Hand-over after visiting a maker of site-handling equipment. They sell from a catalogue to contractors and hire firms, who have no workshop on site.

They want a radio-controlled, battery-driven tracked load carrier with a turning deck. It brings boards, boilers and pallets from the kerb into the building, where forklifts can't go and people now lift by hand. They expect to sell 150 a year.

**Load and size**
- Payload 1,200 kg on a deck of at least 1,200 x 650 mm, no higher than 460 mm.
- Passes a 900 mm clear doorway with the deck in line; at most 1,650 mm long.
- Empty mass 500 kg, so that a 750 kg trailer carries it.
- One person turns the loaded deck by hand on level ground; it locks at every quarter turn.
- Removable side posts at least 500 mm high, carried on the machine.

**Driving**
- 24 V, with 4 kW of rated drive power; 2 km/h fully loaded.
- Climbs a 20 degree ramp fully loaded, and holds there without power.
- Two hours of loaded driving on the level per charge; recharged within 15 hours from a 230 V socket.
- Tows site trailers with 5.8 kN at the hitch. Their drawbar eye takes a 20 mm pin and is up to 50 mm thick.

**Surroundings**
- Rain, mud and grit; 50 mm of standing water and 50 mm obstacles under the body.
- Finished floors: no marks, and a mean ground pressure under 60 kPa fully loaded.

**Safety**
- Emergency stops on the machine and on the remote, with a stop circuit to category 3 of EN ISO 13849-1.

**Cost**
- Parts and assembly for €9,000 at this volume. Hire firms compare prices first, and they want wearing parts that any dealer stocks.

Processes and suppliers are open.

The designer's answer:

## What the ramp and the doorway ask for

I allow 540 kg for the machine, so 1,740 kg or 17.1 kN stands on the tracks. On 20 degrees the slope alone pulls 17.1 x sin 20 = 5.8 kN.

- **Ground pressure:** with 936 mm between wheel axes, tracks 150 wide would give 61 kPa. I take 180, which gives 17.1 / (2 x 0.18 x 0.936) = 51 kPa.
- **Width:** two 180 tracks, 420 apart, make 780. The hull between them is 396 wide.
- **Worst deck load:** all 11.8 kN set down at one end, 670 from the slewing axis, is 7.9 kN m.
- **Sill:** when both tracks balance on a sill, one roller a side carries 8.5 kN under a centred load.

## Choices that fix the layout

| Question | Taken | Alternative | Why it loses |
|---|---|---|---|
| Deck bearing | Four-point slewing ring | Centre pin and sliding pads at 200 mm radius | 0.15 x 11.8 kN x 0.2 m = 354 N m, or 530 N of push at the deck's end |
| Reduction | Planetary drive inside each track | Two chain stages of 7.4:1 | 15 teeth need a wheel of 111; at 12.7 pitch that is 450 mm across, in a track 300 high |
| Energy | Four 12 V, 100 Ah lead-acid batteries | Lithium pack | Saves about 70 kg, but costs two to three times as much; the €9,000 decides |
| Battery places | Two pairs in line on the hull floor | Two pairs stacked | 2 x 214 = 428 mm of battery alone, under a deck limited to 460 |

The drives and controllers take the front of the hull, the batteries the middle and rear, and the controls the rear panel.

## Getting 335 N m out of each side

A ten-tooth sprocket on 72 pitch moves the track 720 mm a turn, an effective radius of 115 mm.

- **Motor:** 2 kW, 6.8 N m at 2,800 rpm, 15 N m peak.
- **Reducer:** two stages, 55.25:1. At 90% efficiency it gives about 335 N m rated and 740 peak, at 51 rpm or 2.2 km/h.
- **Need on the ramp:** 5.8 kN x 0.115 m / 2 = 334 N m before rolling loss. That uses up the rated torque, so a full-load climb is short-time duty.
- **Brake:** 16 N m x 55.25 = 884 N m a side, spring-applied.

Motor and brake are 223 long together. They fit in line, because each side has 237 from the frame's inner plate to the centre plane.

## Keeping the track on its wheels

Each frame has three rigid rollers. Rocking pairs would cross sills more softly, but add pivots and cost. A roller turns on two 6205 bearings, about 7.8 kN static each, against the 8.5 kN on a sill. With the deck across and its load 350 mm out, as the load plates allow, one roller gets 11.8 x 650 / 600 + 2.65 = 15.4 kN. That is too close to the pair's 15.6, so larger bearings or a closer load limit must be worked out.

Peak torque can load the idler with 2 x 740 / 0.115 = 12.9 kN. A stack of 36 disc springs is therefore preloaded to an estimated 13.1 kN, so the idler stands still at rated torque, which loads it with 5.8 kN. At peak the margin is within the springs' tolerance; if the idler moves in the test, the spring sleeve must be shortened. A stone in the track pushes it back 12 mm, to about 18.5 kN, where the fork meets a solid stop. A grease cylinder behind the spring sets the tension.

The idler is a 25 mm disc in a 30 mm gap between the track's horns, so it also guides the track.

## A deck that turns but stays low

The ring is 37 high on a ball circle of 240. With the load at the deck's end it sees 11.8 + 4 x 7.9 / 0.24 = 143 kN, against 250 kN static.

The deck's 60 mm tubes surround the ring instead of standing on its plate. This puts the top at 410 instead of 448. At that same load the two 60 x 60 x 4 side tubes reach about 180 MPa where they leave the inner cross tubes. The side posts stow inside them.

A sprung 19.8 mm pin drops into one of four notches. Stopping a laden pivot turn puts an estimated 42 kN on it, or 136 MPa of shear; this is still to be tested. Its sleeve is welded into a slot in the 12 mm ring plate. Pulled and turned a quarter, the T handle rests in a groove.

## Materials and processes at 150 a year

No stamping tool or casting pattern pays at this volume. Plate is cut from files, and round parts are turned.

| Pieces | Material | Process | What it asks of the shape |
|---|---|---|---|
| Hull sides, walls | S355, 6 and 4 mm | Laser, welded | Wall corners clipped at the seams |
| Belly | S235, 4 mm | Laser, five folds | One constant section |
| Lids, end cover | DC01, 2 mm | Laser, folded | Open corners |
| Seat and ring plates | S355, 12 mm | Laser; seats milled after welding | 2 mm to mill away |
| Track frame plates | S355, 5 to 10 mm | Laser, welded | Drive pilot milled last |
| Deck tubes | S355 | Sawn, drilled | Square ends |
| Rollers, axles, idler hubs | C45 | Turned | Stock bearing and circlip sizes |
| Sprockets | C45 | Plasma, turned, teeth hardened | Flat disc |
| Index disc | S355 | Plasma, turned, milled | Notches open outward |
| Tread plate | S235, 3 mm | Turret punched and embossed | Repeated small tears |
| Mats, pads, collars | EPDM | Cut from sheet | Flat |

Tracks, reducers, motors, brakes, slewing ring, grease cylinders, disc springs, batteries, remote and all electrics but the interface board are bought.

## Power and the stop circuit

4 kW at 24 V, with losses, is about 200 A. Each battery string has a 200 A fuse between its batteries, and a 300 A fuse guards the main lead. The main runs are 35 mm², the motor phases 16 mm². Leads pass the hull's cross walls through grommets.

A two-channel safety relay has two outputs: one feeds the contactor's coil, the other the brakes. Each channel runs through one block of the machine's stop button and one stop contact of the receiver. A charger contact also stops driving while mains is plugged in. Each kind of lead has its own plug on the interface board, so unlike leads can't be swapped. There are no hoses, and nothing on the deck is wired.

## Building it and getting back in

1. Weld the hull; bolt on the hitch and the finished track frames with their drives.
2. Fit controllers, tray, charger and batteries, then wire the rear panel from above.
3. Close the lids and screw on the top frame.
4. Work on the tracks, with idlers and rollers dropped from their open slots.
5. Lower the deck with its ring, bolt down the index disc and close the centre.

The rear hatch reaches the main fuse, the fuse box and the rear string's fuse. The front batteries and their fuse lie under the turntable, and the rear batteries reach under its edge, so changing any of them means hoisting off about 125 kg of deck and top frame. Customers without a workshop on site can't be left with that: the front fuse must move to within the hatch's reach, and the buyer must say who is to change batteries.

## Verdict on each target

| Target | Verdict |
|---|---|
| 1,200 kg | To be tested under a proof load. Ring and side tubes hold as worked out above; the inner cross tubes, with up to 11.7 kN at each end, are the next weak spot, and their stress must be worked out first |
| Deck size and height | Met: 1,340 x 730, top at 410, or 412 over its raised tread |
| 900 doorway | Met: 808 over the wing bolts |
| 1,650 long | Met: 1,481 with the lock handle pulled |
| 500 kg empty | Missed: about 540 by my tally. Lead-acid is the main cause, and the trailer may weigh only 210, less the props named below. The buyer must choose: such a trailer, or a lithium pack at its higher price, which gives 540 - 70 = 470 and leaves 30 for the props and for errors in my tally, so the first machine must be weighed |
| Deck turned by hand, four locks | Rolling bearing and notches provided; effort to be tested. The pin's 0.8 mm play in its notch is about 5 mm at the deck's end |
| Side posts | Met: about 600 above the deck |
| 24 V, 4 kW, 2 km/h | Met: two 2 kW motors, 2.2 km/h |
| 20 degree climb | Short climbs only, above rated torque; heating to be tested |
| Hold without power | Brakes suffice: 884 N m against 334. Climbing and holding also take a friction of tan 20° = 0.36 under the tracks; grip on a wet ramp is to be tested |
| Two hours' driving | To be tested; 4.8 kWh on board |
| 15 hour recharge | Not shown: with charging loss an empty pack takes about 1.1 x 200 Ah / 15 A = 14.7 h, and the final taper would overrun the 15. Unless two hours' driving proves to leave enough charge, a stronger charger must go in |
| 5.8 kN tow | Rated torque gives 2 x 335 / 0.115 = 5.8 kN, but rolling loss comes on top, so steady towing is to be tested. The eye has 60 between the lugs; the pin sees 5.8 kN x 80 / 4 in bending, 148 MPa. Grip to be tested: the empty machine is too light for this pull, so it must tow with a load on its deck, and be tested so, as this adds rolling loss; all 1,200 kg brings the friction needed down to 5.8 / 17.1 = 0.34 |
| 50 mm water and obstacles | Met: 60 clearance, lowest hull opening at 64 |
| Rain, mud and grit | Sealed bearings, gutter and foam seals provided; to be tested |
| Floors | Pressure met: 51 kPa. The rubber is non-marking, but scuffing in pivot turns is to be tested |
| Wearing parts from any dealer | Partly missed: bearings are stock sizes and tracks are bought, but sprockets, rollers and idlers are our own. Ones sold for small diggers with 180 x 72 track must replace them; fit and price are to be worked out |
| Stops, category 3 | Two channels provided; their behaviour under faults is to be analysed, then validated by test |
| €9,000 | Not costed; a priced parts list and assembly times are needed before release. Lead-acid batteries, tool-free plate work, rigid rollers and stock bearings serve it |

Two more limits. The lock's handle can't be parked under a load that overhangs its end. And the machine is light beside its load: with all 1,200 kg at the deck's end it is on the point of tipping, and 70 kg lighter with a lithium pack it would tip. With the deck across, it tips once the load's centre lies about 500 mm from the slewing axis (353 to the rollers' outer edge, plus 540 x 353 / 1,200). So a load plate riveted to each side of the deck, and a yellow ring of 350 mm radius painted on its tread, tell the user to keep the load's centre within 350 mm of the slewing axis, inside the rollers' edge, for turning and driving. That limit holds only with larger roller bearings and is to be tested, and a closer one for the ramp has to be worked out, tested and put on the plates.

Safe loading over the deck's end is still missed: before release it needs props under that end. With the deck in line they have only about 50 mm to stand in, between the track's end and the deck's. How they do so, adjust to uneven ground and stow is to be worked out. The model that follows still has the front fuse under the turntable and the 6205 roller bearings, and has neither these props nor the lithium pack and digger parts named in the table. The yellow ring is paint and isn't drawn in it.

design.py (build123d, millimetres) builds the pieces and their assembly, and ends with product, the parts list, where each made piece names the folder of its shop programs. Its other words: bodies: what moves as one, the first standing still; joins: how the copies of a body hold; joints: a tree, each at 0 in the pose drawn; stops: copies that meet at the end of a range; couples: gears, screws, belts and cables; rolls: how it runs on the floor; springs: their two ends; cables: drawn only; order: each copy with the way it comes from, and how far; show: about six seconds of the product at work; along: threaded on before the wire is fixed; bends: pressed aside as the other moves; carries: the load of its use; yearly: how many are made in a year; spec: the ratings, loads, sizes and flows of such a product; drives: what moves each axis; tools: tool points with their payload. Part 1 of 5:

FILE: design.py
"""Radio-controlled tracked load carrier, 1200 kg, with slewing deck.

The origin lies on the floor under the slewing axis. The sprockets are at the front (-x), the left side is -y.
"""
import math

from build123d import *


SIDES = (-1, 1)  # left, right

# Track 180 x 72 x 36 and its wheels
TRACK_Y, TRACK_W, TRACK_LINKS = 300, 180, 36
WHEEL_Z, SPROCKET_X, IDLER_X = 150, -466, 470
CORE_R, TRACK_IN_R, TRACK_OUT_R, HORN_R = 105, 111, 133, 79  # about a wheel: core bars, roller path, carcass, horn tips
TRACK_SAG = 6
TEETH, TOOTH_R, TOOTH_ROOT_W, TOOTH_TIP_W, SPROCKET_T = 10, 126, 34, 16, 20
SPROCKET_RECESS_D, SPROCKET_RECESS, SPROCKET_SINK, ROOT_R = 197, 8, 5, 0.5  # the root radius suits hardened steel
ROLLER_XS, ROLLER_D, ROLLER_W = (-259, 60, 311), 125, 106
ROLLER_Z = WHEEL_Z - TRACK_IN_R + ROLLER_D / 2
ROLLER_WAIST_D, ROLLER_WAIST_W, ROLLER_NECK_D, ROLLER_GAP_W = 48, 58, 62, 70
ROLLER_BEVEL_W, ROLLER_BEVEL_H = 2.5, 8  # on the treads' inner edges, which pass the fork's yoke and spring
IDLER_D, IDLER_T, IDLER_HOLE_D, IDLER_HOLE_PCD, IDLER_HOLES = 2 * CORE_R, 25, 40, 146, 6  # the disc runs close between the horns and guides the track
IDLER_HUB_D, IDLER_HUB_W, IDLER_FLANGE_D, IDLER_FLANGE_T = 70, 84, 80, 4
BEARING_D, BEARING_OD, BEARING_W = 25, 52, 15  # 6205-2RS C3
BEARING_SEAT_D, JOURNAL_D, WHEEL_BORE_D, WHEEL_RELIEF_D, BEARING_INSET = 51.98, 24.99, 36, 45, 3  # the turning ring is tight (N7), the standing one slides (g6)
BEARING_FLOAT = 0.15  # each way between shoulder and circlip, so that a wheel's two bearings don't load each other
AXLE_SHOULDER_D, CIRCLIP_GROOVE_D, CIRCLIP_GROOVE_W, CIRCLIP_T = 30, 23.9, 1.3, 1.2  # DIN 471 25 x 1.2
ROLLER_THREAD, ROLLER_AXLE_L, IDLER_THREAD, IDLER_AXLE_L = 16, 176, 12, 150
IDLER_NECK_D, IDLER_NECK_L, IDLER_FLATS = 16, 9, 12.7  # the flats key the axle in its fork

# Track frames
FRAME_GAP, FRAME_T, FRAME_OUT_T, FRAME_TOP, FRAME_BOTTOM = 110, 8, 6, 216, 76
FRAME_NOSE_TOP_X, FRAME_NOSE_FOOT_X, FRAME_END_X, FRAME_STEP_X, FRAME_STEP_Z = -314, -335, 513, 431, 164
FRAME_LID_T, FRAME_TAB_X, FRAME_TAB_W, NOSE_T, NOSE_LIP = 5, 58, 9, 6, 12
HORN_WAY_W, HORN_WAY_H, HORN_WAY_R = 78, 36, 8  # the track's horns pass through the nose when a sill lifts the lower run
FRAME_FACE = TRACK_Y - FRAME_GAP / 2  # the inner plate's outer face, from the centre plane
VALVE_X, BLEED_X, PORT_Z, WINDOW_D = -105, 22, 192, 38
FRAME_HOLES = [(-215, 157, 20), (-165, 201, 14), (-16, 200, 14), (-165, 125, 13), (-46, 124, 14), (129, 143, 18), (194, 120, 14), (-289, 186, 6), (-233, 186, 6), (118, 186, 6), (174, 186, 6)]
FRAME_SLITS = [(220, 166, 18), (-167, 183, 10), (-193, 153, 10), (-24, 154, 10), (-261, 146, 10), (169, 130, 12), (169, 89, 12)]
FRAME_SPARE_SLOTS, FRAME_NOTCH_X = (-83, 131), 383
CAP_X, CAP_T, CAP_W, CAP_LOW, CAP_STEP = 290, 3, 24, 183, 11  # the folded cap stiffens the outer plate beside the idler; its top flange stays clear of the track's horns
BOSS_D, BOSS_SPIGOT_D, BOSS_XS, BOSS_ZS = 30, 17.8, (-330, -200, 200, 400), (105, 190)
DRIVE_EAR_R, DRIVE_BOSS_R, INNER_END_X = 107, 90, 425  # one more boss ties the drive's ear to the hull
FRAME_WINDOWS = [(-35, 148, 130, 80), (125, 125, 80, 50), (252, 125, 56, 50)]  # in the inner plate

# Tensioners
TENSION_Z, TENSION_BACK, TENSION_OUT, RECOIL = 173, 25, 44, 12  # the stroke outward takes a worn or a 37-link track
THRUST_X, THRUST_T = -125, 10
CYLINDER_END_X, CYLINDER_SCREW_XS, RAM_D, RAM_END_X = 45, (-105, 22), 32, 113
RAM_FLATS, RAM_FLATS_X, RAM_FLATS_L = 27, 93, 16  # a spanner holds the ram while the spring bolt is drawn up
SPRING_D, SPRING_BORE, SPRING_DISC_T, SPRING_DISCS = 71, 36, 4, 36  # DIN 2093 A 71 in series, 201.6 long when free
SPRING_FITTED = 175  # 13.1 kN as fitted and 18.5 on the stop; peak torque puts 12.9 on the idler
SEAT_T, SEAT_W, SPRING_SLEEVE_D, YOKE_HOLE_D, SPRING_BOLT_L, RAM_THREAD_L = 12, 106, 35, 35.6, 260, 56  # the bolt reaches its thread with the spring free
YOKE_X, YOKE_T = RAM_END_X + SEAT_T + SPRING_FITTED, 15
RAIL_X, RAIL_L, RAIL_W, RAIL_H, RAIL_TOP = 150, 250, 10, 8, 174
FORK_T, FORK_GAP, FORK_W, FORK_FOOT_Z, FORK_PLAY = 10, 88, 76, 102, 1
FORK_X = RAM_END_X + SEAT_T + RECOIL  # the arms' ends meet the spring's seat, which ends the recoil

# Final drives and motors
DRIVE_PILOT_D, DRIVE_PLAY, DRIVE_FLANGE_D, DRIVE_FLANGE_T, DRIVE_PCD, DRIVE_SCREWS = 150, 0.02, 196, 14, 176, 8
HUB_D, HUB_END, HUB_COVER_D, HUB_COVER_T = 140, 132, 126, 8
HUB_PLUG_D, OIL_PLUG_D, OIL_PLUG_R = 24, 17, 46  # with the centre plug out, the sun is drawn and the track rolls free for towing
SPROCKET_AT = FRAME_GAP / 2 - SPROCKET_T / 2  # from the inner plate
SUN_TEETH, PLANET_TEETH, RING_TEETH, GEAR_MODULE = 12, 33, 78, 1.5  # both stages
STAGE = RING_TEETH / SUN_TEETH
RATIO = (1 + STAGE) ** 2 - 1
PLANET_R = GEAR_MODULE * (SUN_TEETH + PLANET_TEETH) / 2
MOTOR_D, MOTOR_L, MOTOR_FLANGE_D, MOTOR_FLANGE_T, MOTOR_PILOT_D, MOTOR_PCD = 136, 175, 148, 12, 110, 130
MOTOR_SHAFT_D, MOTOR_STUDS, MOTOR_STUD_R, KEY_W, KEY_L = 19, (115, 135, 155), 66, 6, 18
MOTOR_HOLE_D, MOTOR_RIBS_AT, MOTOR_WAY_D, MOTOR_COLLAR_D, MOTOR_COLLAR_T = 142, 50, 20, 172, 3  # a rubber collar shuts the hull round each motor
BRAKE_D, BRAKE_L, BRAKE_PCD = 128, 48.4, 112  # 16 N m; fully loaded on 20 degrees the motor shaft gets 5.4

# Hull
HULL_Y, SIDE_T, BELLY_T, HULL_BOTTOM, HULL_TOP, HULL_FRONT, HULL_REAR, SHELF_Z, INSET = 198, 6, 4, 60, 328, -569, 655, 139, 4
HULL_IN = HULL_Y - SIDE_T
FLOOR_Z, FRONT_X = HULL_BOTTOM + INSET + BELLY_T, HULL_FRONT + INSET
FRONT_RAMP, REAR_RAMP_X, BELLY_LIP_Z, BELLY_R = 42, 529, 182, 5.5
BULKHEAD_X, PARTITION_X, WALL_T = 170, 514, 4
DRAIN_X, DRAIN_Y, DRAIN_D = -480, 170, 10  # above the 50 mm that it may wade
TRUNK_Z, TRUNK_D, LEAD_Y, LEAD_Z, LEAD_D = 235, 50, 160, 297, 25  # cable ways
AIR_WINDOW, SERVICE_WINDOW = (410, 252, 180, 48), (-300, 250, 70, 40)  # in the hull's sides: middle, length, height
SHIELD_T, SHIELD_LAP, LOUVRE_L, LOUVRE_W, LOUVRE_H, LOUVRE_PITCH, LOUVRE_GRID = 1, 8, 80, 10, 5, (86, 14), (2, 3)  # plates behind the windows keep the tracks' spray out
PLUG_D, SIDE_PLUGS, RAMP_PLUG_Z = 20, [(-158, 243), (-16, 243)], 118
LID_T, LID_PLAY, LID_TOP, LID_SKIRT_Z = 2, 0.2, 332, 280  # the folded flanges spring to the hull's true width
LID_Y = HULL_Y + LID_PLAY + LID_T
FRONT_LID_END, REAR_LID_NOSE, REAR_LID_KNEE, REAR_LID_NOSE_Z, REAR_LID_END = -242, 212, 300, 306, 655
LID_SEAL_T, LID_SEAL_W, LID_LIP_TOP = 6, 10, 338  # foam squeezed to 4 at the lids' ends; the rear lid's nose turns up into a gutter
FRONT_LID_SCREW, REAR_LID_SCREW = (-382, 313), (588, 309)
HATCH_X, HATCH_L, HATCH_W, HATCH_LAP = 470, 300, 320, 20
HATCH_SCREW_XS = (400, 610)  # all four lie clear of the deck when it stands across
SEAT_FRONT, SEAT_REAR, SEAT_Y, SEAT_PLATE_T, SKIRT_T, SKIRT_Z = -238, 208, 208, 12, 5, 276  # the skirts are tacked to the plate while screwed to their hull
SKIRT_SCREW_XS, SKIRT_SCREW_Z = (-220, 194), 312
PANEL_X, PANEL_T, PANEL_TOP = 662, 3, 333
CHEEK_Y = LID_Y + LID_PLAY + PANEL_T
PANEL_SCREW_Y, PANEL_SCREW_Z = 172, 168
RATING_X, RATING_Z, RATING_W, RATING_H, RATING_T = 623, 240, 60, 120, 1
COVER_X, COVER_RIM_X, COVER_T, COVER_R = 750, 665, 2, 2
COVER_FACE_Y, COVER_FACE_LOW, COVER_FACE_HIGH, COVER_RIM_Y, COVER_RIM_HIGH = 178, 168, 305, 204, 312
COVER_FOOT_X, COVER_FOOT_Z, COVER_WINDOW = 676, 136, (708, 272, 35)
HINGE_YS, HINGE_W, HINGE_T, HINGE_R, HINGE_PITCH, HINGE_SPLIT, HINGE_PIN_D = (-110, 110), 50, 6, 6.5, 30, 31, 6  # torque hinge 50 x 50
HINGE_RELIEF_D, COVER_SWING = 13, 114  # room in the hull for the hinges' nuts
LATCH_X, KEEPER_W, KEEPER_TIP, KEEPER_T = 675, 30, 9, 6
HITCH_T, HITCH_W, HITCH_LOW, HITCH_HIGH, HITCH_BOLT_Y, HITCH_BOLT_ZS = 12, 136, 108, 232, 50, (128, 212)
RIB_Z, RIB_T, RIB_W = 185, 10, 30  # takes the pull of the hitch into the sides
LUG_ZS, LUG_T, LUG_W, LUG_TIP_X, HITCH_PIN_X, HITCH_PIN_D, HITCH_PIN_L = (120, 200), 20, 50, -670, -645, 20, 112  # the pin lifts right out under the deck
COTTER_AT, COTTER_WIRE, COTTER_HOLE_D, COTTER_PULL = 101.6, 3, 3.5, 32
LAMP_Z, LAMP_SCREW_Y, LAMP_SCREW_Z, AERIAL_Z, FRONT_HOLE_D = 275, 30, 250, 315, 12.5
LAMP_Y, AERIAL_Y = 80, 165  # beside the hitch pin's way up

# Panel controls (y, z)
KEY_AT, METER_AT, ISOLATOR_AT = (55, 272), (-5, 265), (-110, 212)
STOP_BRACKET_D, STOP_BRACKET_T, STOP_LEAD_AT = 48, 3, (150, 205)  # the stop button stands out through the window in the cover
DEVICE_HOLE_D, PANEL_EARTH_AT, HULL_EARTH_AT = 22.5, (125, 245), (25, 130)
SOCKET_AT, INLET_AT, CRADLE_AT = (-5, 204), (90, 208), (-115, 268)
PANEL_UNITS = [(METER_AT, 52, 66), (ISOLATOR_AT, 45, 62), (INLET_AT, 32, 48), (CRADLE_AT, 12, 100)]  # place, hole, screw spacing
SOCKET_W, SOCKET_H, SOCKET_PITCH = 56, 26, 74

# Batteries and electrics
BATTERY_L, BATTERY_W, BATTERY_H, BATTERY_Y, BATTERY_XS, MAT_T = 330, 172, 214, 95, (0, 344), 2
BATTERY_TOP = FLOOR_Z + MAT_T + BATTERY_H
POLE_X, POLE_Y, POLE_H, POLE_THREAD_L, BATTERY_LID_LAP, CRADLE_T = 140, 65, 8, 14, 2, 6
STRING_FUSE_PITCH, STRING_FUSE_T = 2 * (BATTERY_Y - POLE_Y), 1.5  # DIN 43560, 60 between the bolts
STRAP_W, STRAP_T, STRAP_SCREW_PITCH, STRAP_SCREW_Z, STRAP_SLOT = 50, 4, 26, 310, 11  # the slots take up the batteries' height
HEAT_X, HEAT_L, HEAT_W, HEAT_T, HEAT_STUDS = -285, 200, 356, 8, (180, 300)
CONTROLLER_Y, CONTROLLER_L, CONTROLLER_W, CONTROLLER_SCREWS, CONTROLLER_H = 90, 150, 170, (134, 154), 70
TRAY_X, TRAY_L, TRAY_Z, TRAY_T, TRAY_SCREW_PITCH, TRAY_SCREW_Z = -460, 190, 236, 3, 164, 260
BOARD_AT, BOARD_L, BOARD_W, BOARD_T, BOARD_HOLES, BOARD_LIFT = (-455, 0), 100, 130, 1.6, (90, 120), 10
BOARD_PLUGS = {"supply": (-32, -52), "coil": (-8, -52), "left brake": (14, -52), "left": (40, -39), "stop": (40, -19), "interlock": (40, -7), "key": (40, 4), "meter": (40, 15),
               "cradle": (40, 26), "right": (40, 43), "right brake": (22, 54), "receiver": (-12, 54), "lamp": (-41, 12), "relay": (8, -22)}
RECEIVER_AT, RECEIVER_PITCH, CONTACTOR_AT, CONTACTOR_PITCH, SAFETY_AT, SAFETY_PITCH = (-450, 130), 136, (-420, -130), 84, (-508, -127), 96
CHARGER_AT, CHARGER_PITCH, FUSE_AT, FUSE_PITCH, FUSE_STUD_Y = (-100, 175), 166, (114, 210), 110, 31
FUSE_BOX_AT, FUSE_BOX_H, FUSE_BOX_STUDS, FUSE_BOX_BLADES = (-90, 262), 26, [(33, 0), (0, 0)], [(-30, 12), (-30, -12)]  # feed and socket; control and charger

# Turntable and its lock
FACING = 2  # both seats of the ring are milled so deep after welding, which leaves a pilot for each race
SEAT_TOP = HULL_TOP + SEAT_PLATE_T - FACING
RING_ID, RING_OD, RING_H, RING_STEP, RING_BALL_PCD, RING_SINK = 160, 320, 37, 3, 240, 14
RING_IN_PCD, RING_IN_SCREWS, RING_OUT_PCD, RING_OUT_SCREWS = 185, 8, 295, 12
RING_PLAY, SEAT_BORE, SEAT_FACED_D = 0.05, 140, 326
SEAT_CLAMPS, RING_CLAMPS = (300, 2 * HULL_Y - SIDE_T), (300, 300)  # holes that hold both plates on the mill; the hull's edges shut the first, the second drain the deck
INDEX_D, INDEX_T, INDEX_BORE, INDEX_PILOT, INDEX_SINK, NOTCH_W, NOTCH_R, NOTCH_CORNER = 220, 30, 110, 3, 14, 20.6, 90, 6.5
INDEX_Z = SEAT_TOP + RING_H - RING_STEP
CENTRE_D, CENTRE_T, CENTRE_SCREWS = 224, 8, (130, 60)
LOCK_Z, LOCK_PULL, LOCK_PIN_D, LOCK_PIN_L, LOCK_TIP_X, LOCK_TAIL_D, LOCK_TAIL_L = 391, 26, 19.8, 55, -92, 14.5, 32
SLEEVE_W, SLEEVE_H, SLEEVE_BORE, SLEEVE_L, SLEEVE_LEAD_IN, SLEEVE_PLAY = 45, 30, 20, 92, 0.5, 0.1  # flat bar, wide where the pin bears on it
LOCK_SPRING_D, LOCK_SPRING_WIRE, LOCK_SPRING_FITTED, LOCK_SPRING_FREE, LOCK_SPRING_COILS = 19, 1.8, 58, 85, 12
ROD_D, ROD_IN, HANDLE_D, HANDLE_L, HANDLE_X = 10, 16, 12, 100, -699
PRONG_D, PRONG_L, PRONG_SLOT = 22, 46, 12.5
PARK_W, PARK_DEPTH = 8, 2  # a groove across the prongs keeps the handle parked

# Deck
DECK_L, DECK_W, DECK_TOP, TREAD_T = 1340, 730, 410, 3
TUBE, TUBE_WALL, TUBE_R = 60, 4, 8
TUBE_Z = DECK_TOP - TREAD_T - TUBE / 2
SIDE_TUBE_L, END_TUBE_L, CROSS_TUBE_L = 1210, 606, DECK_W - 2 * TUBE
BEAM_W, BEAM_WALL, BEAM_R, BEAM_XS, BAY = 40, 3, 6, (-450, -225, 225, 450), 410
RING_PLATE_T, RING_PLATE_BORE = 12, 250
DECK_HOOP_R, DECK_HOOP_T, DECK_HOOP_GAP = 131, 6, 26  # carries the tread plate round its hole; the gap, in degrees, passes the lock sleeve
SOCKET_XS, SOCKET_Y, SOCKET_FLOOR_T = (-580, 0, 580), 275, 4
TEAR_PITCH, TEAR_L, TEAR_W, TEAR_H, TREAD_INSET = 30, 20, 4.2, 1.5, 3
WING_X, WING_Y, WING_L, LASH_X, LASH_Y, LASH_Z = 451, 150, 20, 549, 253, 395
LOAD_PLATE_L, LOAD_PLATE_H = 120, 40  # lies on the flat of a side tube, which is 44 high
UPRIGHT, UPRIGHT_WALL, UPRIGHT_R, UPRIGHT_L, COLLAR_X = 50, 3, 6, 600, 643
UPRIGHT_PLAY = (TUBE - 2 * TUBE_WALL - UPRIGHT) / 2

# Remote control, lying on the deck
REMOTE_AT, REMOTE_W, REMOTE_L, REMOTE_SLOPE = (-8, 45, DECK_TOP + TEAR_H), 238, 178, 30
BELT_AT = (25, -38, DECK_TOP + TEAR_H)

# Metric fasteners. Screws without a lock nut, and the lock rod, go in with medium thread locker; wing bolts and thumb screw go in dry.
PITCH = {3: 0.5, 4: 0.7, 5: 0.8, 6: 1, 8: 1.25, 10: 1.5, 12: 1.75, 16: 2, 20: 2.5}
CLEAR = {3: 3.4, 4: 4.5, 5: 5.5, 6: 6.6, 8: 9, 10: 11, 12: 13.5, 16: 17, 20: 21}
WASHERS = {6: (6.4, 12, 1.6), 8: (8.4, 16, 1.6), 12: (13, 24, 2.5), 16: (17, 30, 3), 20: (21, 44, 8)}
WELD_NUTS = {5: (10, 4, 0.7), 6: (11, 5, 0.75), 10: (17, 8, 1.15)}  # DIN 929: across flats, height, centring collar
NUT_HOLE = {5: 7, 6: 8, 10: 12.5}  # takes that collar
SINK_D, STUD_HOLE_D, STUD_FLANGE_T = 18, 8, 1
CUT = Mode.SUBTRACT


# ---------------------------------------------------------------- modelling aids

def aim(origin, z_dir, x_dir=None):
    """A place whose z points along z_dir; without x_dir, its y points up."""
    z = Vector(z_dir).normalized()
    x = Vector(x_dir) if x_dir else Vector(1, 0, 0) if abs(z.Z) > 0.999 else Vector(0, 0, 1).cross(z)
    return Plane(origin, x_dir=x, z_dir=z).location


def block(x0, x1, y0, y1, z0, z1, mode=Mode.ADD):
    with Locations(((x0 + x1) / 2, (y0 + y1) / 2, (z0 + z1) / 2)):
        Box(abs(x1 - x0), abs(y1 - y0), abs(z1 - z0), mode=mode)


def round_bar(d, a, b, mode=Mode.ADD):
    way = Vector(b) - Vector(a)
    add(Solid.make_cylinder(d / 2, way.length, Plane(a, z_dir=way)), mode=mode)


def disc(d, z0, z1, at=((0, 0),), mode=Mode.ADD):
    with Locations(*[(x, y, (z0 + z1) / 2) for x, y in at]):
        Cylinder(d / 2, abs(z1 - z0), mode=mode)


def holes(d, at):
    """Round holes in the sketch that is open."""
    with Locations(*at):
        Circle(d / 2, mode=CUT)


def circle_of(pcd, count, start=0):
    turns = [math.radians(start + 360 * k / count) for k in range(count)]
    return [(pcd / 2 * math.cos(a), pcd / 2 * math.sin(a)) for a in turns]


def corners_of(size, at=(0, 0)):
    return [(at[0] + i * size[0] / 2, at[1] + j * size[1] / 2) for i in SIDES for j in SIDES]


def pair_of(pitch, at):
    return [(at[0] + i * pitch / 2, at[1]) for i in SIDES]


def outline(points):
    """A face through corners (x, y) or (x, y, radius)."""
    spots, edges = [], []
    for k, corner in enumerate(points):
        before, here, after = (Vector(*points[i % len(points)][:2]) for i in (k - 1, k, k + 1))
        if len(corner) < 3:
            spots.append((here, None, here))
            continue
        a, b = (before - here).normalized(), (after - here).normalized()
        half, r = math.radians(a.get_angle(b)) / 2, corner[2]
        spots.append((here + a * (r / math.tan(half)), here + (a + b).normalized() * (r / math.sin(half) - r), here + b * (r / math.tan(half))))
    for (start, middle, end), following in zip(spots, spots[1:] + spots[:1]):
        if middle is not None:
            edges.append(Edge.make_three_point_arc(start, middle, end))
        if (following[0] - end).length > 1e-6:
            edges.append(Edge.make_line(end, following[0]))
    face = Face(Wire(edges))
    return face if face.normal_at().Z > 0 else -face


def folded(path, t, r):
    """The section of sheet t thick, to the left of path, with bends of inner radius r."""
    ways = [(Vector(b) - Vector(a)).normalized() for a, b in zip(path, path[1:])]
    near, far = [], []
    for k, point in enumerate(path):
        a, b = ways[max(k - 1, 0)], ways[min(k, len(ways) - 1)]
        mitre = Vector(-a.Y - b.Y, a.X + b.X) * (t / (1 + a.dot(b)))
        radii = () if k in (0, len(ways)) else (r + t, r) if a.cross(b).Z > 0 else (r, r + t)
        near.append((*point, *radii[:1]))
        far.append((point[0] + mitre.X, point[1] + mitre.Y, *radii[1:]))
    return outline(near + far[::-1])


def turned(profile, mode=Mode.ADD):
    """Revolves corners (radius, z) about z."""
    revolve(Plane.XZ * outline(profile), Axis.Z, mode=mode)


def mirrored(half):
    """A profile (radius, z) and its mirror image in z = 0."""
    return half + [(p[0], -p[1], *p[2:]) for p in half[::-1]]


def hexagon(across, z0, z1, mode=Mode.ADD):
    corner = across / math.sqrt(3)
    extrude(Plane.XY.offset(z0) * outline(circle_of(2 * corner, 6)), z1 - z0, dir=(0, 0, 1), mode=mode)


def chamfered_hexagon(across, z0, z1):
    with BuildPart() as head:
        hexagon(across, z0, z1)
        rise = 0.062 * across
        turned([(0, z0), (across / 2, z0), (0.6 * across, z0 + 1.3 * rise), (0.6 * across, z1 - 1.3 * rise), (across / 2, z1), (0, z1)], Mode.INTERSECT)
    return head.part


def square_tube(w, h, wall, r, length):
    """A hollow section along x, about its middle."""
    with BuildPart() as tube:
        with BuildSketch(Plane.YZ):
            RectangleRounded(w, h, r)
            RectangleRounded(w - 2 * wall, h - 2 * wall, r - wall, mode=CUT)
        extrude(amount=length / 2, both=True)
    return tube.part


def frustum(low, high):
    """A solid with flat faces between two polygons of like corners."""
    sides = [[low[i - 1], low[i], high[i], high[i - 1]] for i in range(len(low))]
    return Solid(Shell([Face(Wire.make_polygon(corners)) for corners in (low, high, *sides)]))


def plain_ring(bore, d, z0, z1):
    with BuildPart() as ring:
        disc(d, z0, z1)
        disc(bore, z0, z1, mode=CUT)
    return ring.part


# ---------------------------------------------------------------- hull

BOSSES = [(x, z) for x in BOSS_XS for z in BOSS_ZS] + [(SPROCKET_X - DRIVE_BOSS_R / math.sqrt(2), WHEEL_Z + DRIVE_BOSS_R / math.sqrt(2))]
HITCH_BOLTS = [(s * HITCH_BOLT_Y, z) for s in SIDES for z in HITCH_BOLT_ZS]
TRAY_SCREWS = pair_of(TRAY_SCREW_PITCH, (TRAY_X, TRAY_SCREW_Z))
STRAP_SCREWS = [p for x in BATTERY_XS for p in pair_of(STRAP_SCREW_PITCH, (x, STRAP_SCREW_Z))]
PANEL_SCREWS, LAMP_SCREWS = pair_of(2 * PANEL_SCREW_Y, (0, PANEL_SCREW_Z)), pair_of(2 * LAMP_SCREW_Y, (LAMP_Y, LAMP_SCREW_Z))
PARTITION_SCREWS = pair_of(CHARGER_PITCH, CHARGER_AT) + pair_of(FUSE_PITCH, FUSE_AT) + pair_of(FUSE_PITCH, FUSE_BOX_AT)
TRAY_UNIT_SCREWS = pair_of(RECEIVER_PITCH, RECEIVER_AT) + pair_of(CONTACTOR_PITCH, CONTACTOR_AT) + [(SAFETY_AT[0], SAFETY_AT[1] + s * SAFETY_PITCH / 2) for s in SIDES]
REAR_RAMP = SHELF_Z - HULL_BOTTOM
RAMP_PLUG = aim((REAR_RAMP_X + RAMP_PLUG_Z - HULL_BOTTOM - INSET * math.sqrt(2), 0, RAMP_PLUG_Z), (-1, 0, 1))  # on the belly's outside, z inward


def make_hull_side():
    with BuildPart() as side:
        with BuildSketch():
            add(outline([(HULL_FRONT, HULL_TOP, 4), (HULL_FRONT, HULL_BOTTOM + FRONT_RAMP, 12), (HULL_FRONT + FRONT_RAMP, HULL_BOTTOM, 12), (REAR_RAMP_X, HULL_BOTTOM, 12),
                         (REAR_RAMP_X + REAR_RAMP, SHELF_Z, 6), (HULL_REAR, SHELF_Z, 3), (HULL_REAR, HULL_TOP, 3), (REAR_LID_KNEE, HULL_TOP, 10),
                         (SEAT_REAR, REAR_LID_NOSE_Z - 6, 3), (SEAT_REAR, HULL_TOP, 3)]))
            for x, z, length, height in (AIR_WINDOW, SERVICE_WINDOW):
                with Locations((x, z)):
                    RectangleRounded(length, height, 10, mode=CUT)
            holes(MOTOR_HOLE_D, [(SPROCKET_X, WHEEL_Z)])
            holes(PLUG_D, SIDE_PLUGS)
            holes(CLEAR[12], BOSSES)
            holes(NUT_HOLE[10], [(x, SKIRT_SCREW_Z) for x in SKIRT_SCREW_XS])
            holes(6, [FRONT_LID_SCREW, REAR_LID_SCREW, *STRAP_SCREWS, *TRAY_SCREWS])  # tapped M6
        extrude(amount=SIDE_T)
    return side.part


def window_shield(window):
    with BuildPart() as plate:
        with BuildSketch():
            Rectangle(window[2] + 2 * SHIELD_LAP, window[3] + 2 * SHIELD_LAP)
        extrude(amount=SHIELD_T)
    return plate.part


def make_window_blank():
    return window_shield(SERVICE_WINDOW)


def louvre_hood(z):
    """The room under a hood that stands on height z and opens toward -y."""
    half, edge = LOUVRE_L / 2, LOUVRE_W / 2
    return frustum([(-half, -edge, z), (-half + LOUVRE_H, -edge, z + LOUVRE_H), (-half, edge, z)], [(half, -edge, z), (half - LOUVRE_H, -edge, z + LOUVRE_H), (half, edge, z)])


def make_louvre_plate():  # airs the batteries
    with BuildPart() as plate:
        add(window_shield(AIR_WINDOW))
        with GridLocations(*LOUVRE_PITCH, *LOUVRE_GRID):
            add(louvre_hood(SHIELD_T))
            add(louvre_hood(0), mode=CUT)
    return plate.part


def make_motor_collar():
    with BuildPart() as collar:
        with BuildSketch():
            with BuildSketch(mode=Mode.PRIVATE) as motor:
                Circle(MOTOR_D / 2 - 0.2)
                holes(MOTOR_WAY_D + 0.4, MOTOR_HOLES)
            Circle(MOTOR_COLLAR_D / 2)
            add(motor.sketch, mode=CUT)
            holes(BOSS_D + 1, [(s * DRIVE_BOSS_R / math.sqrt(2), DRIVE_BOSS_R / math.sqrt(2)) for s in SIDES])  # for the frame's boss, left or right
        extrude(amount=MOTOR_COLLAR_T)
    return collar.part


def make_hull_belly():
    low, slant = HULL_BOTTOM + INSET, INSET * math.tan(math.pi / 8)
    path = [(FRONT_X, LID_TOP - LID_T), (FRONT_X, HULL_BOTTOM + FRONT_RAMP + slant), (HULL_FRONT + FRONT_RAMP + slant, low), (REAR_RAMP_X - slant, low),
            (REAR_RAMP_X + REAR_RAMP - slant - INSET, SHELF_Z), (PANEL_X - PANEL_T, SHELF_Z), (PANEL_X - PANEL_T, BELLY_LIP_Z)]
    with BuildPart() as belly:
        with BuildSketch(Plane.XZ):
            add(folded(path, BELLY_T, BELLY_R))
        extrude(amount=HULL_IN, both=True)
        with BuildSketch(Plane.YZ.offset(FRONT_X)):
            with Locations(*HITCH_BOLTS):
                Circle(CLEAR[12] / 2)
            with Locations(*LAMP_SCREWS):
                Circle(NUT_HOLE[6] / 2)
            with Locations((AERIAL_Y, AERIAL_Z), (LAMP_Y, LAMP_Z)):
                Circle(FRONT_HOLE_D / 2)  # aerial and lamp lead
        extrude(amount=BELLY_T, mode=CUT)
        disc(DRAIN_D, low, FLOOR_Z, [(DRAIN_X, s * DRAIN_Y) for s in SIDES], CUT)
        with Locations(RAMP_PLUG):
            disc(PLUG_D, -1, BELLY_T + 1, mode=CUT)
        for d, spots in ((NUT_HOLE[6], PANEL_SCREWS), (HINGE_RELIEF_D, HINGE_SCREWS)):
            for y, z in spots:
                round_bar(d, (PANEL_X - PANEL_T - BELLY_T - 1, y, z), (PANEL_X, y, z), CUT)
    return belly.part


def make_hitch_rib():
    with BuildPart() as rib:
        block(0, RIB_W, -HULL_IN, HULL_IN, 0, RIB_T)
    return rib.part


def cross_wall(top):
    with BuildSketch() as wall:  # the clipped corners clear the hull's seams
        add(outline([(-HULL_IN, top), (-HULL_IN, FLOOR_Z + 10), (10 - HULL_IN, FLOOR_Z), (HULL_IN - 10, FLOOR_Z), (HULL_IN, FLOOR_Z + 10), (HULL_IN, top)]))
        holes(TRUNK_D, [(0, TRUNK_Z)])
        holes(LEAD_D, pair_of(2 * LEAD_Y, (0, LEAD_Z)))
    return wall.sketch


def make_bulkhead():
    with BuildPart() as wall:
        with BuildSketch():
            add(cross_wall(HULL_TOP))
            with Locations(*pair_of(190, (0, 175))):
                RectangleRounded(120, 150, 25, mode=CUT)
        extrude(amount=WALL_T)
    return wall.part


def make_partition():
    with BuildPart() as wall:
        with BuildSketch():
            add(cross_wall(LID_TOP - LID_T))
            holes(NUT_HOLE[5], PARTITION_SCREWS)
        extrude(amount=WALL_T)
    return wall.part


def seat_plate_blank():
    with BuildPart() as seat:
        with BuildSketch():
            with Locations(((SEAT_FRONT + SEAT_REAR) / 2, 0)):
                RectangleRounded(SEAT_REAR - SEAT_FRONT, 2 * SEAT_Y, 5)
            Circle(SEAT_BORE / 2, mode=CUT)
            holes(10, RING_IN_HOLES)  # tapped M10
            holes(CLEAR[6], corners_of(SEAT_CLAMPS))
        extrude(amount=SEAT_PLATE_T)
    return seat.part


def make_seat_plate():
    with BuildPart() as seat:
        add(seat_plate_blank())
        add(plain_ring(RING_ID - RING_PLAY, SEAT_FACED_D, SEAT_PLATE_T - FACING, SEAT_PLATE_T), mode=CUT)  # seat and spigot of the inner race
    return seat.part


def make_seat_skirt():
    with BuildPart() as skirt:
        with BuildSketch():
            add(outline([(SEAT_FRONT, HULL_TOP), (SEAT_FRONT, SKIRT_Z, 5), (SEAT_REAR + 2, SKIRT_Z, 5), (SEAT_REAR + 2, HULL_TOP)]))
            holes(CLEAR[10], [(x, SKIRT_SCREW_Z) for x in SKIRT_SCREW_XS])
        extrude(amount=SKIRT_T)
    return skirt.part


def lid_section():
    return folded([(LID_Y, LID_SKIRT_Z), (LID_Y, LID_TOP), (-LID_Y, LID_TOP), (-LID_Y, LID_SKIRT_Z)], LID_T, LID_T)


def make_front_lid():
    with BuildPart() as lid:
        with BuildSketch(Plane.YZ.offset(HULL_FRONT)):
            add(lid_section())
        extrude(amount=FRONT_LID_END - HULL_FRONT)
        fillet(lid.edges().filter_by(Axis.Y).group_by(Axis.Z)[0], 6)
        x, z = FRONT_LID_SCREW
        round_bar(CLEAR[6], (x, -LID_Y, z), (x, LID_Y, z), CUT)
    return lid.part


HATCH_SCREWS = [(x - HATCH_X, s * (HATCH_W - HATCH_LAP) / 2) for x in HATCH_SCREW_XS for s in SIDES]


def make_rear_lid():
    bend, start, lip = 2 * LID_T, REAR_LID_KNEE + 1, REAR_LID_NOSE + LID_T
    with BuildPart() as lid:
        with BuildSketch(Plane.YZ.offset(start)):
            add(lid_section())
        extrude(amount=REAR_LID_END - start)
        with BuildSketch(Plane.XZ):  # sloping nose and its lip
            add(folded([(start + 10, LID_TOP), (REAR_LID_KNEE, LID_TOP), (lip, REAR_LID_NOSE_Z), (lip, LID_LIP_TOP)], LID_T, LID_T))
        extrude(amount=LID_Y - bend, both=True)
        with BuildSketch(Plane.XZ.offset(LID_Y - LID_T), Plane.XZ.offset(-LID_Y)):  # the skirts run on beside it
            add(outline([(start, LID_SKIRT_Z), (start, LID_TOP - bend), (REAR_LID_KNEE - 14, LID_TOP - bend), (REAR_LID_NOSE, REAR_LID_NOSE_Z, 2), (REAR_LID_NOSE, LID_SKIRT_Z, 5)]))
        extrude(amount=LID_T)
        with BuildSketch(Plane.XY.offset(LID_TOP)):
            with Locations((HATCH_X, 0)):
                RectangleRounded(HATCH_L - 2 * HATCH_LAP, HATCH_W - 2 * HATCH_LAP, 12)
                with Locations(*HATCH_SCREWS):
                    Circle(NUT_HOLE[5] / 2)
        extrude(amount=-LID_T, mode=CUT)
        x, z = REAR_LID_SCREW
        round_bar(CLEAR[6], (x, -LID_Y, z), (x, LID_Y, z), CUT)
    return lid.part


def make_hatch():
    with BuildPart() as hatch:
        with BuildSketch():
            RectangleRounded(HATCH_L, HATCH_W, 8)
            holes(CLEAR[5], HATCH_SCREWS)
        extrude(amount=LID_T)
    return hatch.part


UNIT_SCREWS = [p for at, _, pitch in PANEL_UNITS for p in pair_of(pitch, at)] + pair_of(SOCKET_PITCH, SOCKET_AT)
RATING_RIVETS = corners_of((RATING_W - 8, RATING_H - 8))


def make_control_panel():
    with BuildPart() as panel:
        with BuildSketch(Plane.XY.offset(SHELF_Z)):
            add(folded([(540, -CHEEK_Y), (PANEL_X, -CHEEK_Y), (PANEL_X, CHEEK_Y), (540, CHEEK_Y)], PANEL_T, PANEL_T))
        extrude(amount=PANEL_TOP - SHELF_Z)
        with BuildSketch(Plane.XZ):  # outline of the cheeks
            add(outline([(PANEL_X, SHELF_Z), (PANEL_X, PANEL_TOP), (588, PANEL_TOP, 5), (547, 286, 10), (547, 205, 10), (600, SHELF_Z, 10)]))
            holes(CLEAR[6], [REAR_LID_SCREW])
        extrude(amount=CHEEK_Y, both=True, mode=Mode.INTERSECT)
        with BuildSketch(Plane.XZ.offset(CHEEK_Y)):
            with Locations(*[(RATING_X + x, RATING_Z + z) for x, z in RATING_RIVETS]):
                Circle(1.25)
        extrude(amount=-PANEL_T, mode=CUT)
        with BuildSketch(Plane.YZ.offset(PANEL_X)):
            with Locations(STOP_LEAD_AT):
                Circle(FRONT_HOLE_D / 2)  # gland
            with Locations(KEY_AT):
                Circle(DEVICE_HOLE_D / 2)  # 22 mm control device
                Rectangle(3.4, 13.1, align=(Align.CENTER, Align.MIN))  # notch for the key switch's lug
            for at, d, _ in PANEL_UNITS:
                with Locations(at):
                    Circle(d / 2 + 0.25)
            with Locations(SOCKET_AT):
                RectangleRounded(SOCKET_W + 1, SOCKET_H + 1, 2)
            with Locations(*PANEL_SCREWS):
                Circle(CLEAR[6] / 2)
            with Locations(*HINGE_SCREWS, *UNIT_SCREWS):
                Circle(NUT_HOLE[5] / 2)
        extrude(amount=-PANEL_T, mode=CUT)
    return panel.part


def make_stop_bracket():  # backs the cover's window and takes a 22 mm control device
    return plain_ring(DEVICE_HOLE_D, STOP_BRACKET_D, 0, STOP_BRACKET_T)


def make_rating_plate():
    with BuildPart() as plate:
        with BuildSketch():
            RectangleRounded(RATING_W, RATING_H, 2)
            holes(2.8, RATING_RIVETS)
        extrude(amount=RATING_T)
    return plate.part


# The end cover's four flanges: a point on the face's edge, the way off the face, and the lean from square
COVER_DEPTH, COVER_MIDDLE = COVER_X - COVER_RIM_X, (COVER_FACE_LOW + COVER_FACE_HIGH) / 2
COVER_FLANGES = [(Vector(COVER_X, 0, COVER_FACE_HIGH), Vector(0, 0, 1), math.atan((COVER_RIM_HIGH - COVER_FACE_HIGH) / COVER_DEPTH)),
                 (Vector(COVER_X, COVER_FACE_Y, COVER_MIDDLE), Vector(0, 1, 0), math.atan((COVER_RIM_Y - COVER_FACE_Y) / COVER_DEPTH)),
                 (Vector(COVER_X, 0, COVER_FACE_LOW), Vector(0, 0, -1), math.atan((COVER_FACE_LOW - COVER_FOOT_Z) / (COVER_X - COVER_FOOT_X))),
                 (Vector(COVER_X, -COVER_FACE_Y, COVER_MIDDLE), Vector(0, -1, 0), math.atan((COVER_RIM_Y - COVER_FACE_Y) / COVER_DEPTH))]
FORWARD = Vector(-1, 0, 0)


def cover_flange(k):
    """The outer face of a flange: origin on the cover's edge, y toward the rim, z outward."""
    edge, off, lean = COVER_FLANGES[k % 4]
    run, normal = FORWARD * math.cos(lean) + off * math.sin(lean), off * math.cos(lean) - FORWARD * math.sin(lean)
    return Plane(edge, x_dir=run.cross(normal), z_dir=normal)


def cover_seam(k, other, x):
    """Where the inner faces of two flanges meet at x, on flange k, with half the seam's gap taken off."""
    mine, next_one = cover_flange(k), cover_flange(other).offset(-COVER_T - 0.25)
    v = (COVER_X - x) / -mine.y_dir.X
    start = mine.from_local_coords((0, v, -COVER_T))
    return ((next_one.origin - start).dot(next_one.z_dir) / mine.x_dir.dot(next_one.z_dir), v)


FOOT = cover_flange(2)
HINGE_X = PANEL_X + HINGE_R
HINGE_RUN = (COVER_X - HINGE_X - (COVER_T + HINGE_R) * FOOT.z_dir.X) / -FOOT.y_dir.X
HINGE_Z = FOOT.from_local_coords((0, HINGE_RUN, -COVER_T - HINGE_R)).Z
HINGE_SCREWS = [p for y in HINGE_YS for p in pair_of(HINGE_PITCH, (y, HINGE_Z + HINGE_PITCH / 2))]
COVER_SCREWS = [FOOT.from_local_coords((y, HINGE_RUN - HINGE_PITCH / 2, 0)) for y, _ in HINGE_SCREWS]
LATCH_WAY = cover_flange(0).z_dir
LATCH_AT = cover_flange(0).from_local_coords((0, (COVER_X - LATCH_X) / -cover_flange(0).y_dir.X, 0))
FLANK = cover_flange(1)
WINDOW_AT = FLANK.origin + FLANK.y_dir * ((COVER_X - COVER_WINDOW[0]) / -FLANK.y_dir.X) + Vector(0, 0, COVER_WINDOW[1] - COVER_MIDDLE)


def make_end_cover():
    outer = COVER_R + COVER_T
    back = [outer * math.tan(math.pi / 4 - lean / 2) for _, _, lean in COVER_FLANGES]  # from each edge to where its bend begins
    y, low, high = COVER_FACE_Y - back[1], COVER_FACE_LOW + back[2], COVER_FACE_HIGH - back[0]
    rim = [Vector(COVER_X, -y, high), Vector(COVER_X, y, high), Vector(COVER_X, y, low), Vector(COVER_X, -y, low)]
    with BuildPart() as cover:
        block(COVER_X - COVER_T, COVER_X, -y, y, low, high)
        for k, (_, off, lean) in enumerate(COVER_FLANGES):
            a, b, plane = rim[k], rim[(k + 1) % 4], cover_flange(k)
            section = Face(Wire.make_polygon([a, b, b + FORWARD * COVER_T, a + FORWARD * COVER_T]))
            revolve(section, Axis(a + FORWARD * outer, off.cross(FORWARD)), 90 - math.degrees(lean))
            ends = []
            for corner, other in ((a, k - 1), (b, k + 1)):
                x = COVER_FOOT_X if 2 in (k, other % 4) else COVER_RIM_X
                ends.append([((corner - plane.origin).dot(plane.x_dir), back[k]), cover_seam(k, other, COVER_X - 7), cover_seam(k, other, x)])
                if other % 4 == 2:  # the sides' lower corners are clipped
                    u = ends[-1][-1][0]
                    ends[-1].append((u - math.copysign(9, u), COVER_DEPTH / -plane.y_dir.X))
            extrude(plane * outline(ends[0] + ends[1][::-1]), COVER_T, dir=-plane.z_dir)
        for at in COVER_SCREWS:
            round_bar(NUT_HOLE[5], at, at - FOOT.z_dir * COVER_T, CUT)
        round_bar(CLEAR[6], LATCH_AT, LATCH_AT - LATCH_WAY * COVER_T, CUT)
        round_bar(COVER_WINDOW[2], WINDOW_AT, WINDOW_AT - FLANK.z_dir * COVER_T, CUT)
    return cover.part


KEEPER = aim(LATCH_AT - LATCH_WAY * (COVER_T + KEEPER_T), LATCH_WAY, -cover_flange(0).y_dir)  # lies under the cover's top


def make_keeper():
    root = (PANEL_X - KEEPER.position.X) / -cover_flange(0).y_dir.X
    with BuildPart() as keeper:
        with BuildSketch():
            add(outline([(root, -KEEPER_W / 2), (KEEPER_TIP, -KEEPER_W / 2, 8), (KEEPER_TIP, KEEPER_W / 2, 8), (root, KEEPER_W / 2)]))
            Circle(3, mode=CUT)  # tapped M6
        extrude(amount=KEEPER_T)
    return keeper.part


CHANNEL_Y = HULL_IN - LID_PLAY


def channel(floor, screw_z, t):
    """The section of a piece that spans the hull, and whose upturned ends are screwed to its sides from within."""
    return folded([(-CHANNEL_Y, screw_z + 12), (-CHANNEL_Y, floor), (CHANNEL_Y, floor), (CHANNEL_Y, screw_z + 12)], t, t)


def make_equipment_tray():
    with BuildPart() as tray:
        with BuildSketch(Plane.YZ.offset(TRAY_X)):
            add(channel(TRAY_Z, TRAY_SCREW_Z, TRAY_T))
        extrude(amount=TRAY_L / 2, both=True)
        for x, z in TRAY_SCREWS:
            round_bar(CLEAR[6], (x, -HULL_IN, z), (x, HULL_IN, z), CUT)
        disc(NUT_HOLE[5], TRAY_Z, TRAY_Z + TRAY_T, TRAY_UNIT_SCREWS, CUT)
        disc(3, TRAY_Z, TRAY_Z + TRAY_T, corners_of(BOARD_HOLES, BOARD_AT), CUT)  # tapped M3
    return tray.part


CONTROLLER_FEET = [p for s in SIDES for p in corners_of(CONTROLLER_SCREWS, (0, s * CONTROLLER_Y))]


def make_heat_plate():
    with BuildPart() as plate:
        with BuildSketch():
            RectangleRounded(HEAT_L, HEAT_W, 8)
            holes(STUD_HOLE_D, corners_of(HEAT_STUDS))
            holes(6, CONTROLLER_FEET)  # tapped M6
        extrude(amount=HEAT_T)
    return plate.part


def make_battery_strap():
    with BuildPart() as strap:
        with BuildSketch(Plane.YZ):
            add(channel(BATTERY_TOP + MAT_T, STRAP_SCREW_Z, STRAP_T))
        extrude(amount=STRAP_W / 2, both=True)
        with BuildSketch(Plane.XZ):
            with Locations(*pair_of(STRAP_SCREW_PITCH, (0, STRAP_SCREW_Z))):
                SlotOverall(STRAP_SLOT, CLEAR[6], rotation=90)
        extrude(amount=HULL_IN, both=True, mode=CUT)
        disc(5, BATTERY_TOP + MAT_T, BATTERY_TOP + MAT_T + STRAP_T, [(0, s * (LEAD_Y - P_CLIP_HX)) for s in SIDES], CUT)  # tapped M5 for the leads' clips
    return strap.part


BAY_L, BAY_W = 2 * BULKHEAD_X - 1, 2 * HULL_IN - 1


def rubber_sheet(length, width):
    with BuildPart() as sheet:
        with BuildSketch():
            RectangleRounded(length, width, 8)
        extrude(amount=MAT_T)
    return sheet.part


def make_battery_mat():
    return rubber_sheet(BAY_L, BAY_W)

def make_battery_cradle():
    with BuildPart() as cradle:
        with BuildSketch():
            RectangleRounded(BAY_L, BAY_W, 8)
            with Locations(*[(0, s * BATTERY_Y) for s in SIDES]):
                RectangleRounded(BATTERY_L - 2 * BATTERY_LID_LAP + 0.4, BATTERY_W - 2 * BATTERY_LID_LAP + 0.4, 6, mode=CUT)
        extrude(amount=CRADLE_T)
    return cradle.part


def make_strap_pad():
    return rubber_sheet(STRAP_W, 2 * BATTERY_Y + BATTERY_W)


def make_interface_board():
    with BuildPart() as board:
        with BuildSketch():
            Rectangle(BOARD_L, BOARD_W)
            holes(3.2, corners_of(BOARD_HOLES))
        extrude(amount=BOARD_T)
    return board.part


def make_hitch_plate():
    with BuildPart() as plate:
        with BuildSketch():
            with Locations((0, (HITCH_LOW + HITCH_HIGH) / 2)):
                RectangleRounded(HITCH_W, HITCH_HIGH - HITCH_LOW, 10)
            holes(CLEAR[12], HITCH_BOLTS)
        extrude(amount=HITCH_T)
    return plate.part


def make_hitch_lug():
    root, tip = FRONT_X - HITCH_T - HITCH_PIN_X, LUG_TIP_X - HITCH_PIN_X
    with BuildPart() as lug:
        with BuildSketch():
            add(outline([(root, -LUG_W / 2), (root, LUG_W / 2), (tip, LUG_W / 2, 20), (tip, -LUG_W / 2, 20)]))
            Circle(CLEAR[HITCH_PIN_D] / 2, mode=CUT)
        extrude(amount=LUG_T)
    return lug.part


HITCH_PIN = [(0, 10), (13, 10), (15, 8), (15, 0), (HITCH_PIN_D / 2, 0), (HITCH_PIN_D / 2, 4 - HITCH_PIN_L), (HITCH_PIN_D / 2 - 2, -HITCH_PIN_L), (0, -HITCH_PIN_L)]


def make_hitch_pin():
    with BuildPart() as pin:
        turned(HITCH_PIN)
        round_bar(COTTER_HOLE_D, (0, -HITCH_PIN_D, -COTTER_AT), (0, HITCH_PIN_D, -COTTER_AT), CUT)
    return pin.part


# ---------------------------------------------------------------- track frames and running gear

def open_slot(x, z, w, bottom):
    """A slot from (x, z) down through the lower edge, in the sketch that is open."""
    with Locations((x, (z + bottom) / 2)):
        SlotCenterToCenter(z - bottom, w, rotation=90, mode=CUT)


def frame_side(*corners):
    with BuildSketch() as plate:
        add(outline(corners))
        for x in ROLLER_XS:
            open_slot(x, ROLLER_Z, CLEAR[ROLLER_THREAD], FRAME_BOTTOM)
        with Locations((FRAME_TAB_X, FRAME_TOP)):
            Rectangle(FRAME_TAB_W + 0.4, 2 * FRAME_LID_T, mode=CUT)
    return plate.sketch


def make_frame_outer_plate():
    with BuildPart() as plate:
        with BuildSketch():
            add(frame_side((FRAME_NOSE_TOP_X, FRAME_TOP), (FRAME_NOSE_FOOT_X, FRAME_BOTTOM), (FRAME_STEP_X, FRAME_BOTTOM, 8), (FRAME_STEP_X, FRAME_STEP_Z - 1, 8),
                           (FRAME_END_X, FRAME_STEP_Z + 1, 12), (FRAME_END_X, FRAME_TOP - CAP_T), (CAP_X, FRAME_TOP - CAP_T), (CAP_X, FRAME_TOP)))
            with Locations((FRAME_NOTCH_X, FRAME_BOTTOM)):
                Rectangle(FRAME_TAB_W, FRAME_OUT_T, mode=CUT)
            for x in FRAME_SPARE_SLOTS:
                open_slot(x, ROLLER_Z, 14, FRAME_BOTTOM)
            holes(WINDOW_D, [(VALVE_X, PORT_Z - 2), (BLEED_X, PORT_Z - 2)])
            for x, z, d in FRAME_HOLES:
                holes(d, [(x, z)])
            for x, z, length in FRAME_SLITS:
                with Locations((x, z)):
                    SlotOverall(length, 6, mode=CUT)
        extrude(amount=FRAME_OUT_T)
    return plate.part


def frame_cap(s):
    """For side s; the origin lies on the outer plate's outer face."""
    with BuildPart() as cap:
        with BuildSketch(Plane.YZ.offset(CAP_X)):
            add(folded([(s * y, z) for y, z in ((-CAP_W, FRAME_TOP), (0, FRAME_TOP), (0, CAP_LOW - CAP_STEP))[::s]], CAP_T, CAP_T))
        extrude(amount=FRAME_END_X - CAP_X)
        with BuildSketch(Plane.XZ):
            add(outline([(CAP_X, CAP_LOW), (FRAME_STEP_X, CAP_LOW), (FRAME_STEP_X + CAP_STEP, CAP_LOW - CAP_STEP), (CAP_X, CAP_LOW - CAP_STEP)]))
        extrude(amount=CAP_T, both=True, mode=CUT)
    return cap.part


def make_left_frame_cap():
    return frame_cap(-1)


def make_right_frame_cap():
    return frame_cap(1)


DRIVE_HOLES = circle_of(DRIVE_PCD, DRIVE_SCREWS, 22.5)


def make_frame_inner_plate():
    with BuildPart() as plate:
        with BuildSketch():
            add(frame_side((SPROCKET_X, FRAME_TOP), (SPROCKET_X, FRAME_BOTTOM), (INNER_END_X, FRAME_BOTTOM, 8), (INNER_END_X, FRAME_TOP, 2)))
            with Locations((SPROCKET_X, WHEEL_Z)):
                Circle(DRIVE_EAR_R)
                Circle(DRIVE_PILOT_D / 2 + DRIVE_PLAY, mode=CUT)  # H8 pilot of the final drive
                holes(CLEAR[10], DRIVE_HOLES)
            holes(BOSS_SPIGOT_D + 0.3, BOSSES)
            for x, z, length, height in FRAME_WINDOWS:
                with Locations((x, z)):
                    RectangleRounded(length, height, 15, mode=CUT)
        extrude(amount=FRAME_T)
    return plate.part


def make_frame_top():  # ends over the idler's axis, so that the track's horns pass it in recoil
    front, slot_x = FRAME_NOSE_TOP_X, IDLER_X - TENSION_BACK - RECOIL - IDLER_D / 2
    with BuildPart() as top:
        with BuildSketch():
            with Locations(((front + IDLER_X) / 2, 0)):
                Rectangle(IDLER_X - front, FRAME_GAP)
            with Locations((FRAME_TAB_X, 0)):
                Rectangle(FRAME_TAB_W, FRAME_GAP + FRAME_T)
            with Locations((FRAME_END_X, 0)):  # way for the idler
                RectangleRounded(2 * (FRAME_END_X - slot_x), IDLER_T + 20, 10, mode=CUT)
            holes(CLEAR[10], [(x, 0) for x in CYLINDER_SCREW_XS])
        extrude(amount=FRAME_LID_T)
    return top.part


NOSE_WAY = Vector(FRAME_NOSE_TOP_X - FRAME_NOSE_FOOT_X, 0, FRAME_TOP - FRAME_BOTTOM)


def make_frame_nose():
    w, h = FRAME_GAP + FRAME_OUT_T + NOSE_LIP, round(NOSE_WAY.length) - 1
    with BuildPart() as nose:
        with BuildSketch():
            add(outline([(0, 0), (w, 0, 3), (w, h - 45, 5), (w - NOSE_LIP + 2, h, 2), (0, h)]))
            with Locations((FRAME_GAP / 2, 0)):
                RectangleRounded(HORN_WAY_W, 2 * HORN_WAY_H, HORN_WAY_R, mode=CUT)
        extrude(amount=NOSE_T / 2, both=True)
    return nose.part


def make_thrust_wall():
    with BuildPart() as wall:
        with BuildSketch():
            with Locations((0, -50)):
                Rectangle(FRAME_GAP, 100)
        extrude(amount=THRUST_T)
    return wall.part


def make_guide_rail():
    with BuildPart() as rail:
        block(0, RAIL_L, -RAIL_W / 2, RAIL_W / 2, -RAIL_H / 2, RAIL_H / 2)
    return rail.part


BOSS_L, BOSS_SPIGOT_L = FRAME_FACE - FRAME_T - HULL_Y, FRAME_T - 2
BOSS = [(0, BOSS_L), (BOSS_D / 2 - 1, BOSS_L), (BOSS_D / 2, BOSS_L - 1), (BOSS_D / 2, 0), (BOSS_SPIGOT_D / 2, 0),
        (BOSS_SPIGOT_D / 2, 1 - BOSS_SPIGOT_L), (BOSS_SPIGOT_D / 2 - 1, -BOSS_SPIGOT_L), (0, -BOSS_SPIGOT_L)]
BOSS_THREAD_L, BOSS_DRILL_L = 20, 26


def blind_thread(d, mouth, length, drilled, way=-1):
    """A tapped hole along z from mouth, with its core hole and the drill's point."""
    core = round(d - PITCH[d] - 0.01, 1) / 2
    steps = [(0, 0), (d / 2, 0), (d / 2, length), (core, length), (core, drilled), (0, drilled + core / math.tan(math.radians(59)))]
    return Solid.revolve(Plane.XZ * outline([(r, mouth + way * depth) for r, depth in steps]), 360, Axis.Z)


def make_frame_boss():
    with BuildPart() as boss:
        turned(BOSS)
        add(blind_thread(12, BOSS_L, BOSS_THREAD_L, BOSS_DRILL_L), mode=CUT)
    return boss.part


def bearing_bore(width):
    """Half the bore of a wheel, from its middle outward: a seat for a 6205 whose shoulder touches the outer ring only."""
    end, seat = width / 2, BEARING_SEAT_D / 2
    floor = end - BEARING_INSET - BEARING_W
    return [(WHEEL_BORE_D / 2, floor - 1), (WHEEL_RELIEF_D / 2, floor - 1), (WHEEL_RELIEF_D / 2, floor), (seat, floor), (seat, end - 1), (seat + 1, end)]


ROLLER_TREAD = [(ROLLER_D / 2 - 1.5, ROLLER_W / 2), (ROLLER_D / 2, ROLLER_W / 2 - 1.5), (ROLLER_D / 2, ROLLER_GAP_W / 2 + ROLLER_BEVEL_W), (ROLLER_D / 2 - ROLLER_BEVEL_H, ROLLER_GAP_W / 2)]


def make_roller():
    waist = [(ROLLER_NECK_D / 2, ROLLER_GAP_W / 2), (ROLLER_NECK_D / 2, ROLLER_WAIST_W / 2), (ROLLER_WAIST_D / 2, ROLLER_WAIST_W / 2)]  # room for the track's horns
    with BuildPart() as roller:
        turned(mirrored(bearing_bore(ROLLER_W) + ROLLER_TREAD + waist))
    return roller.part
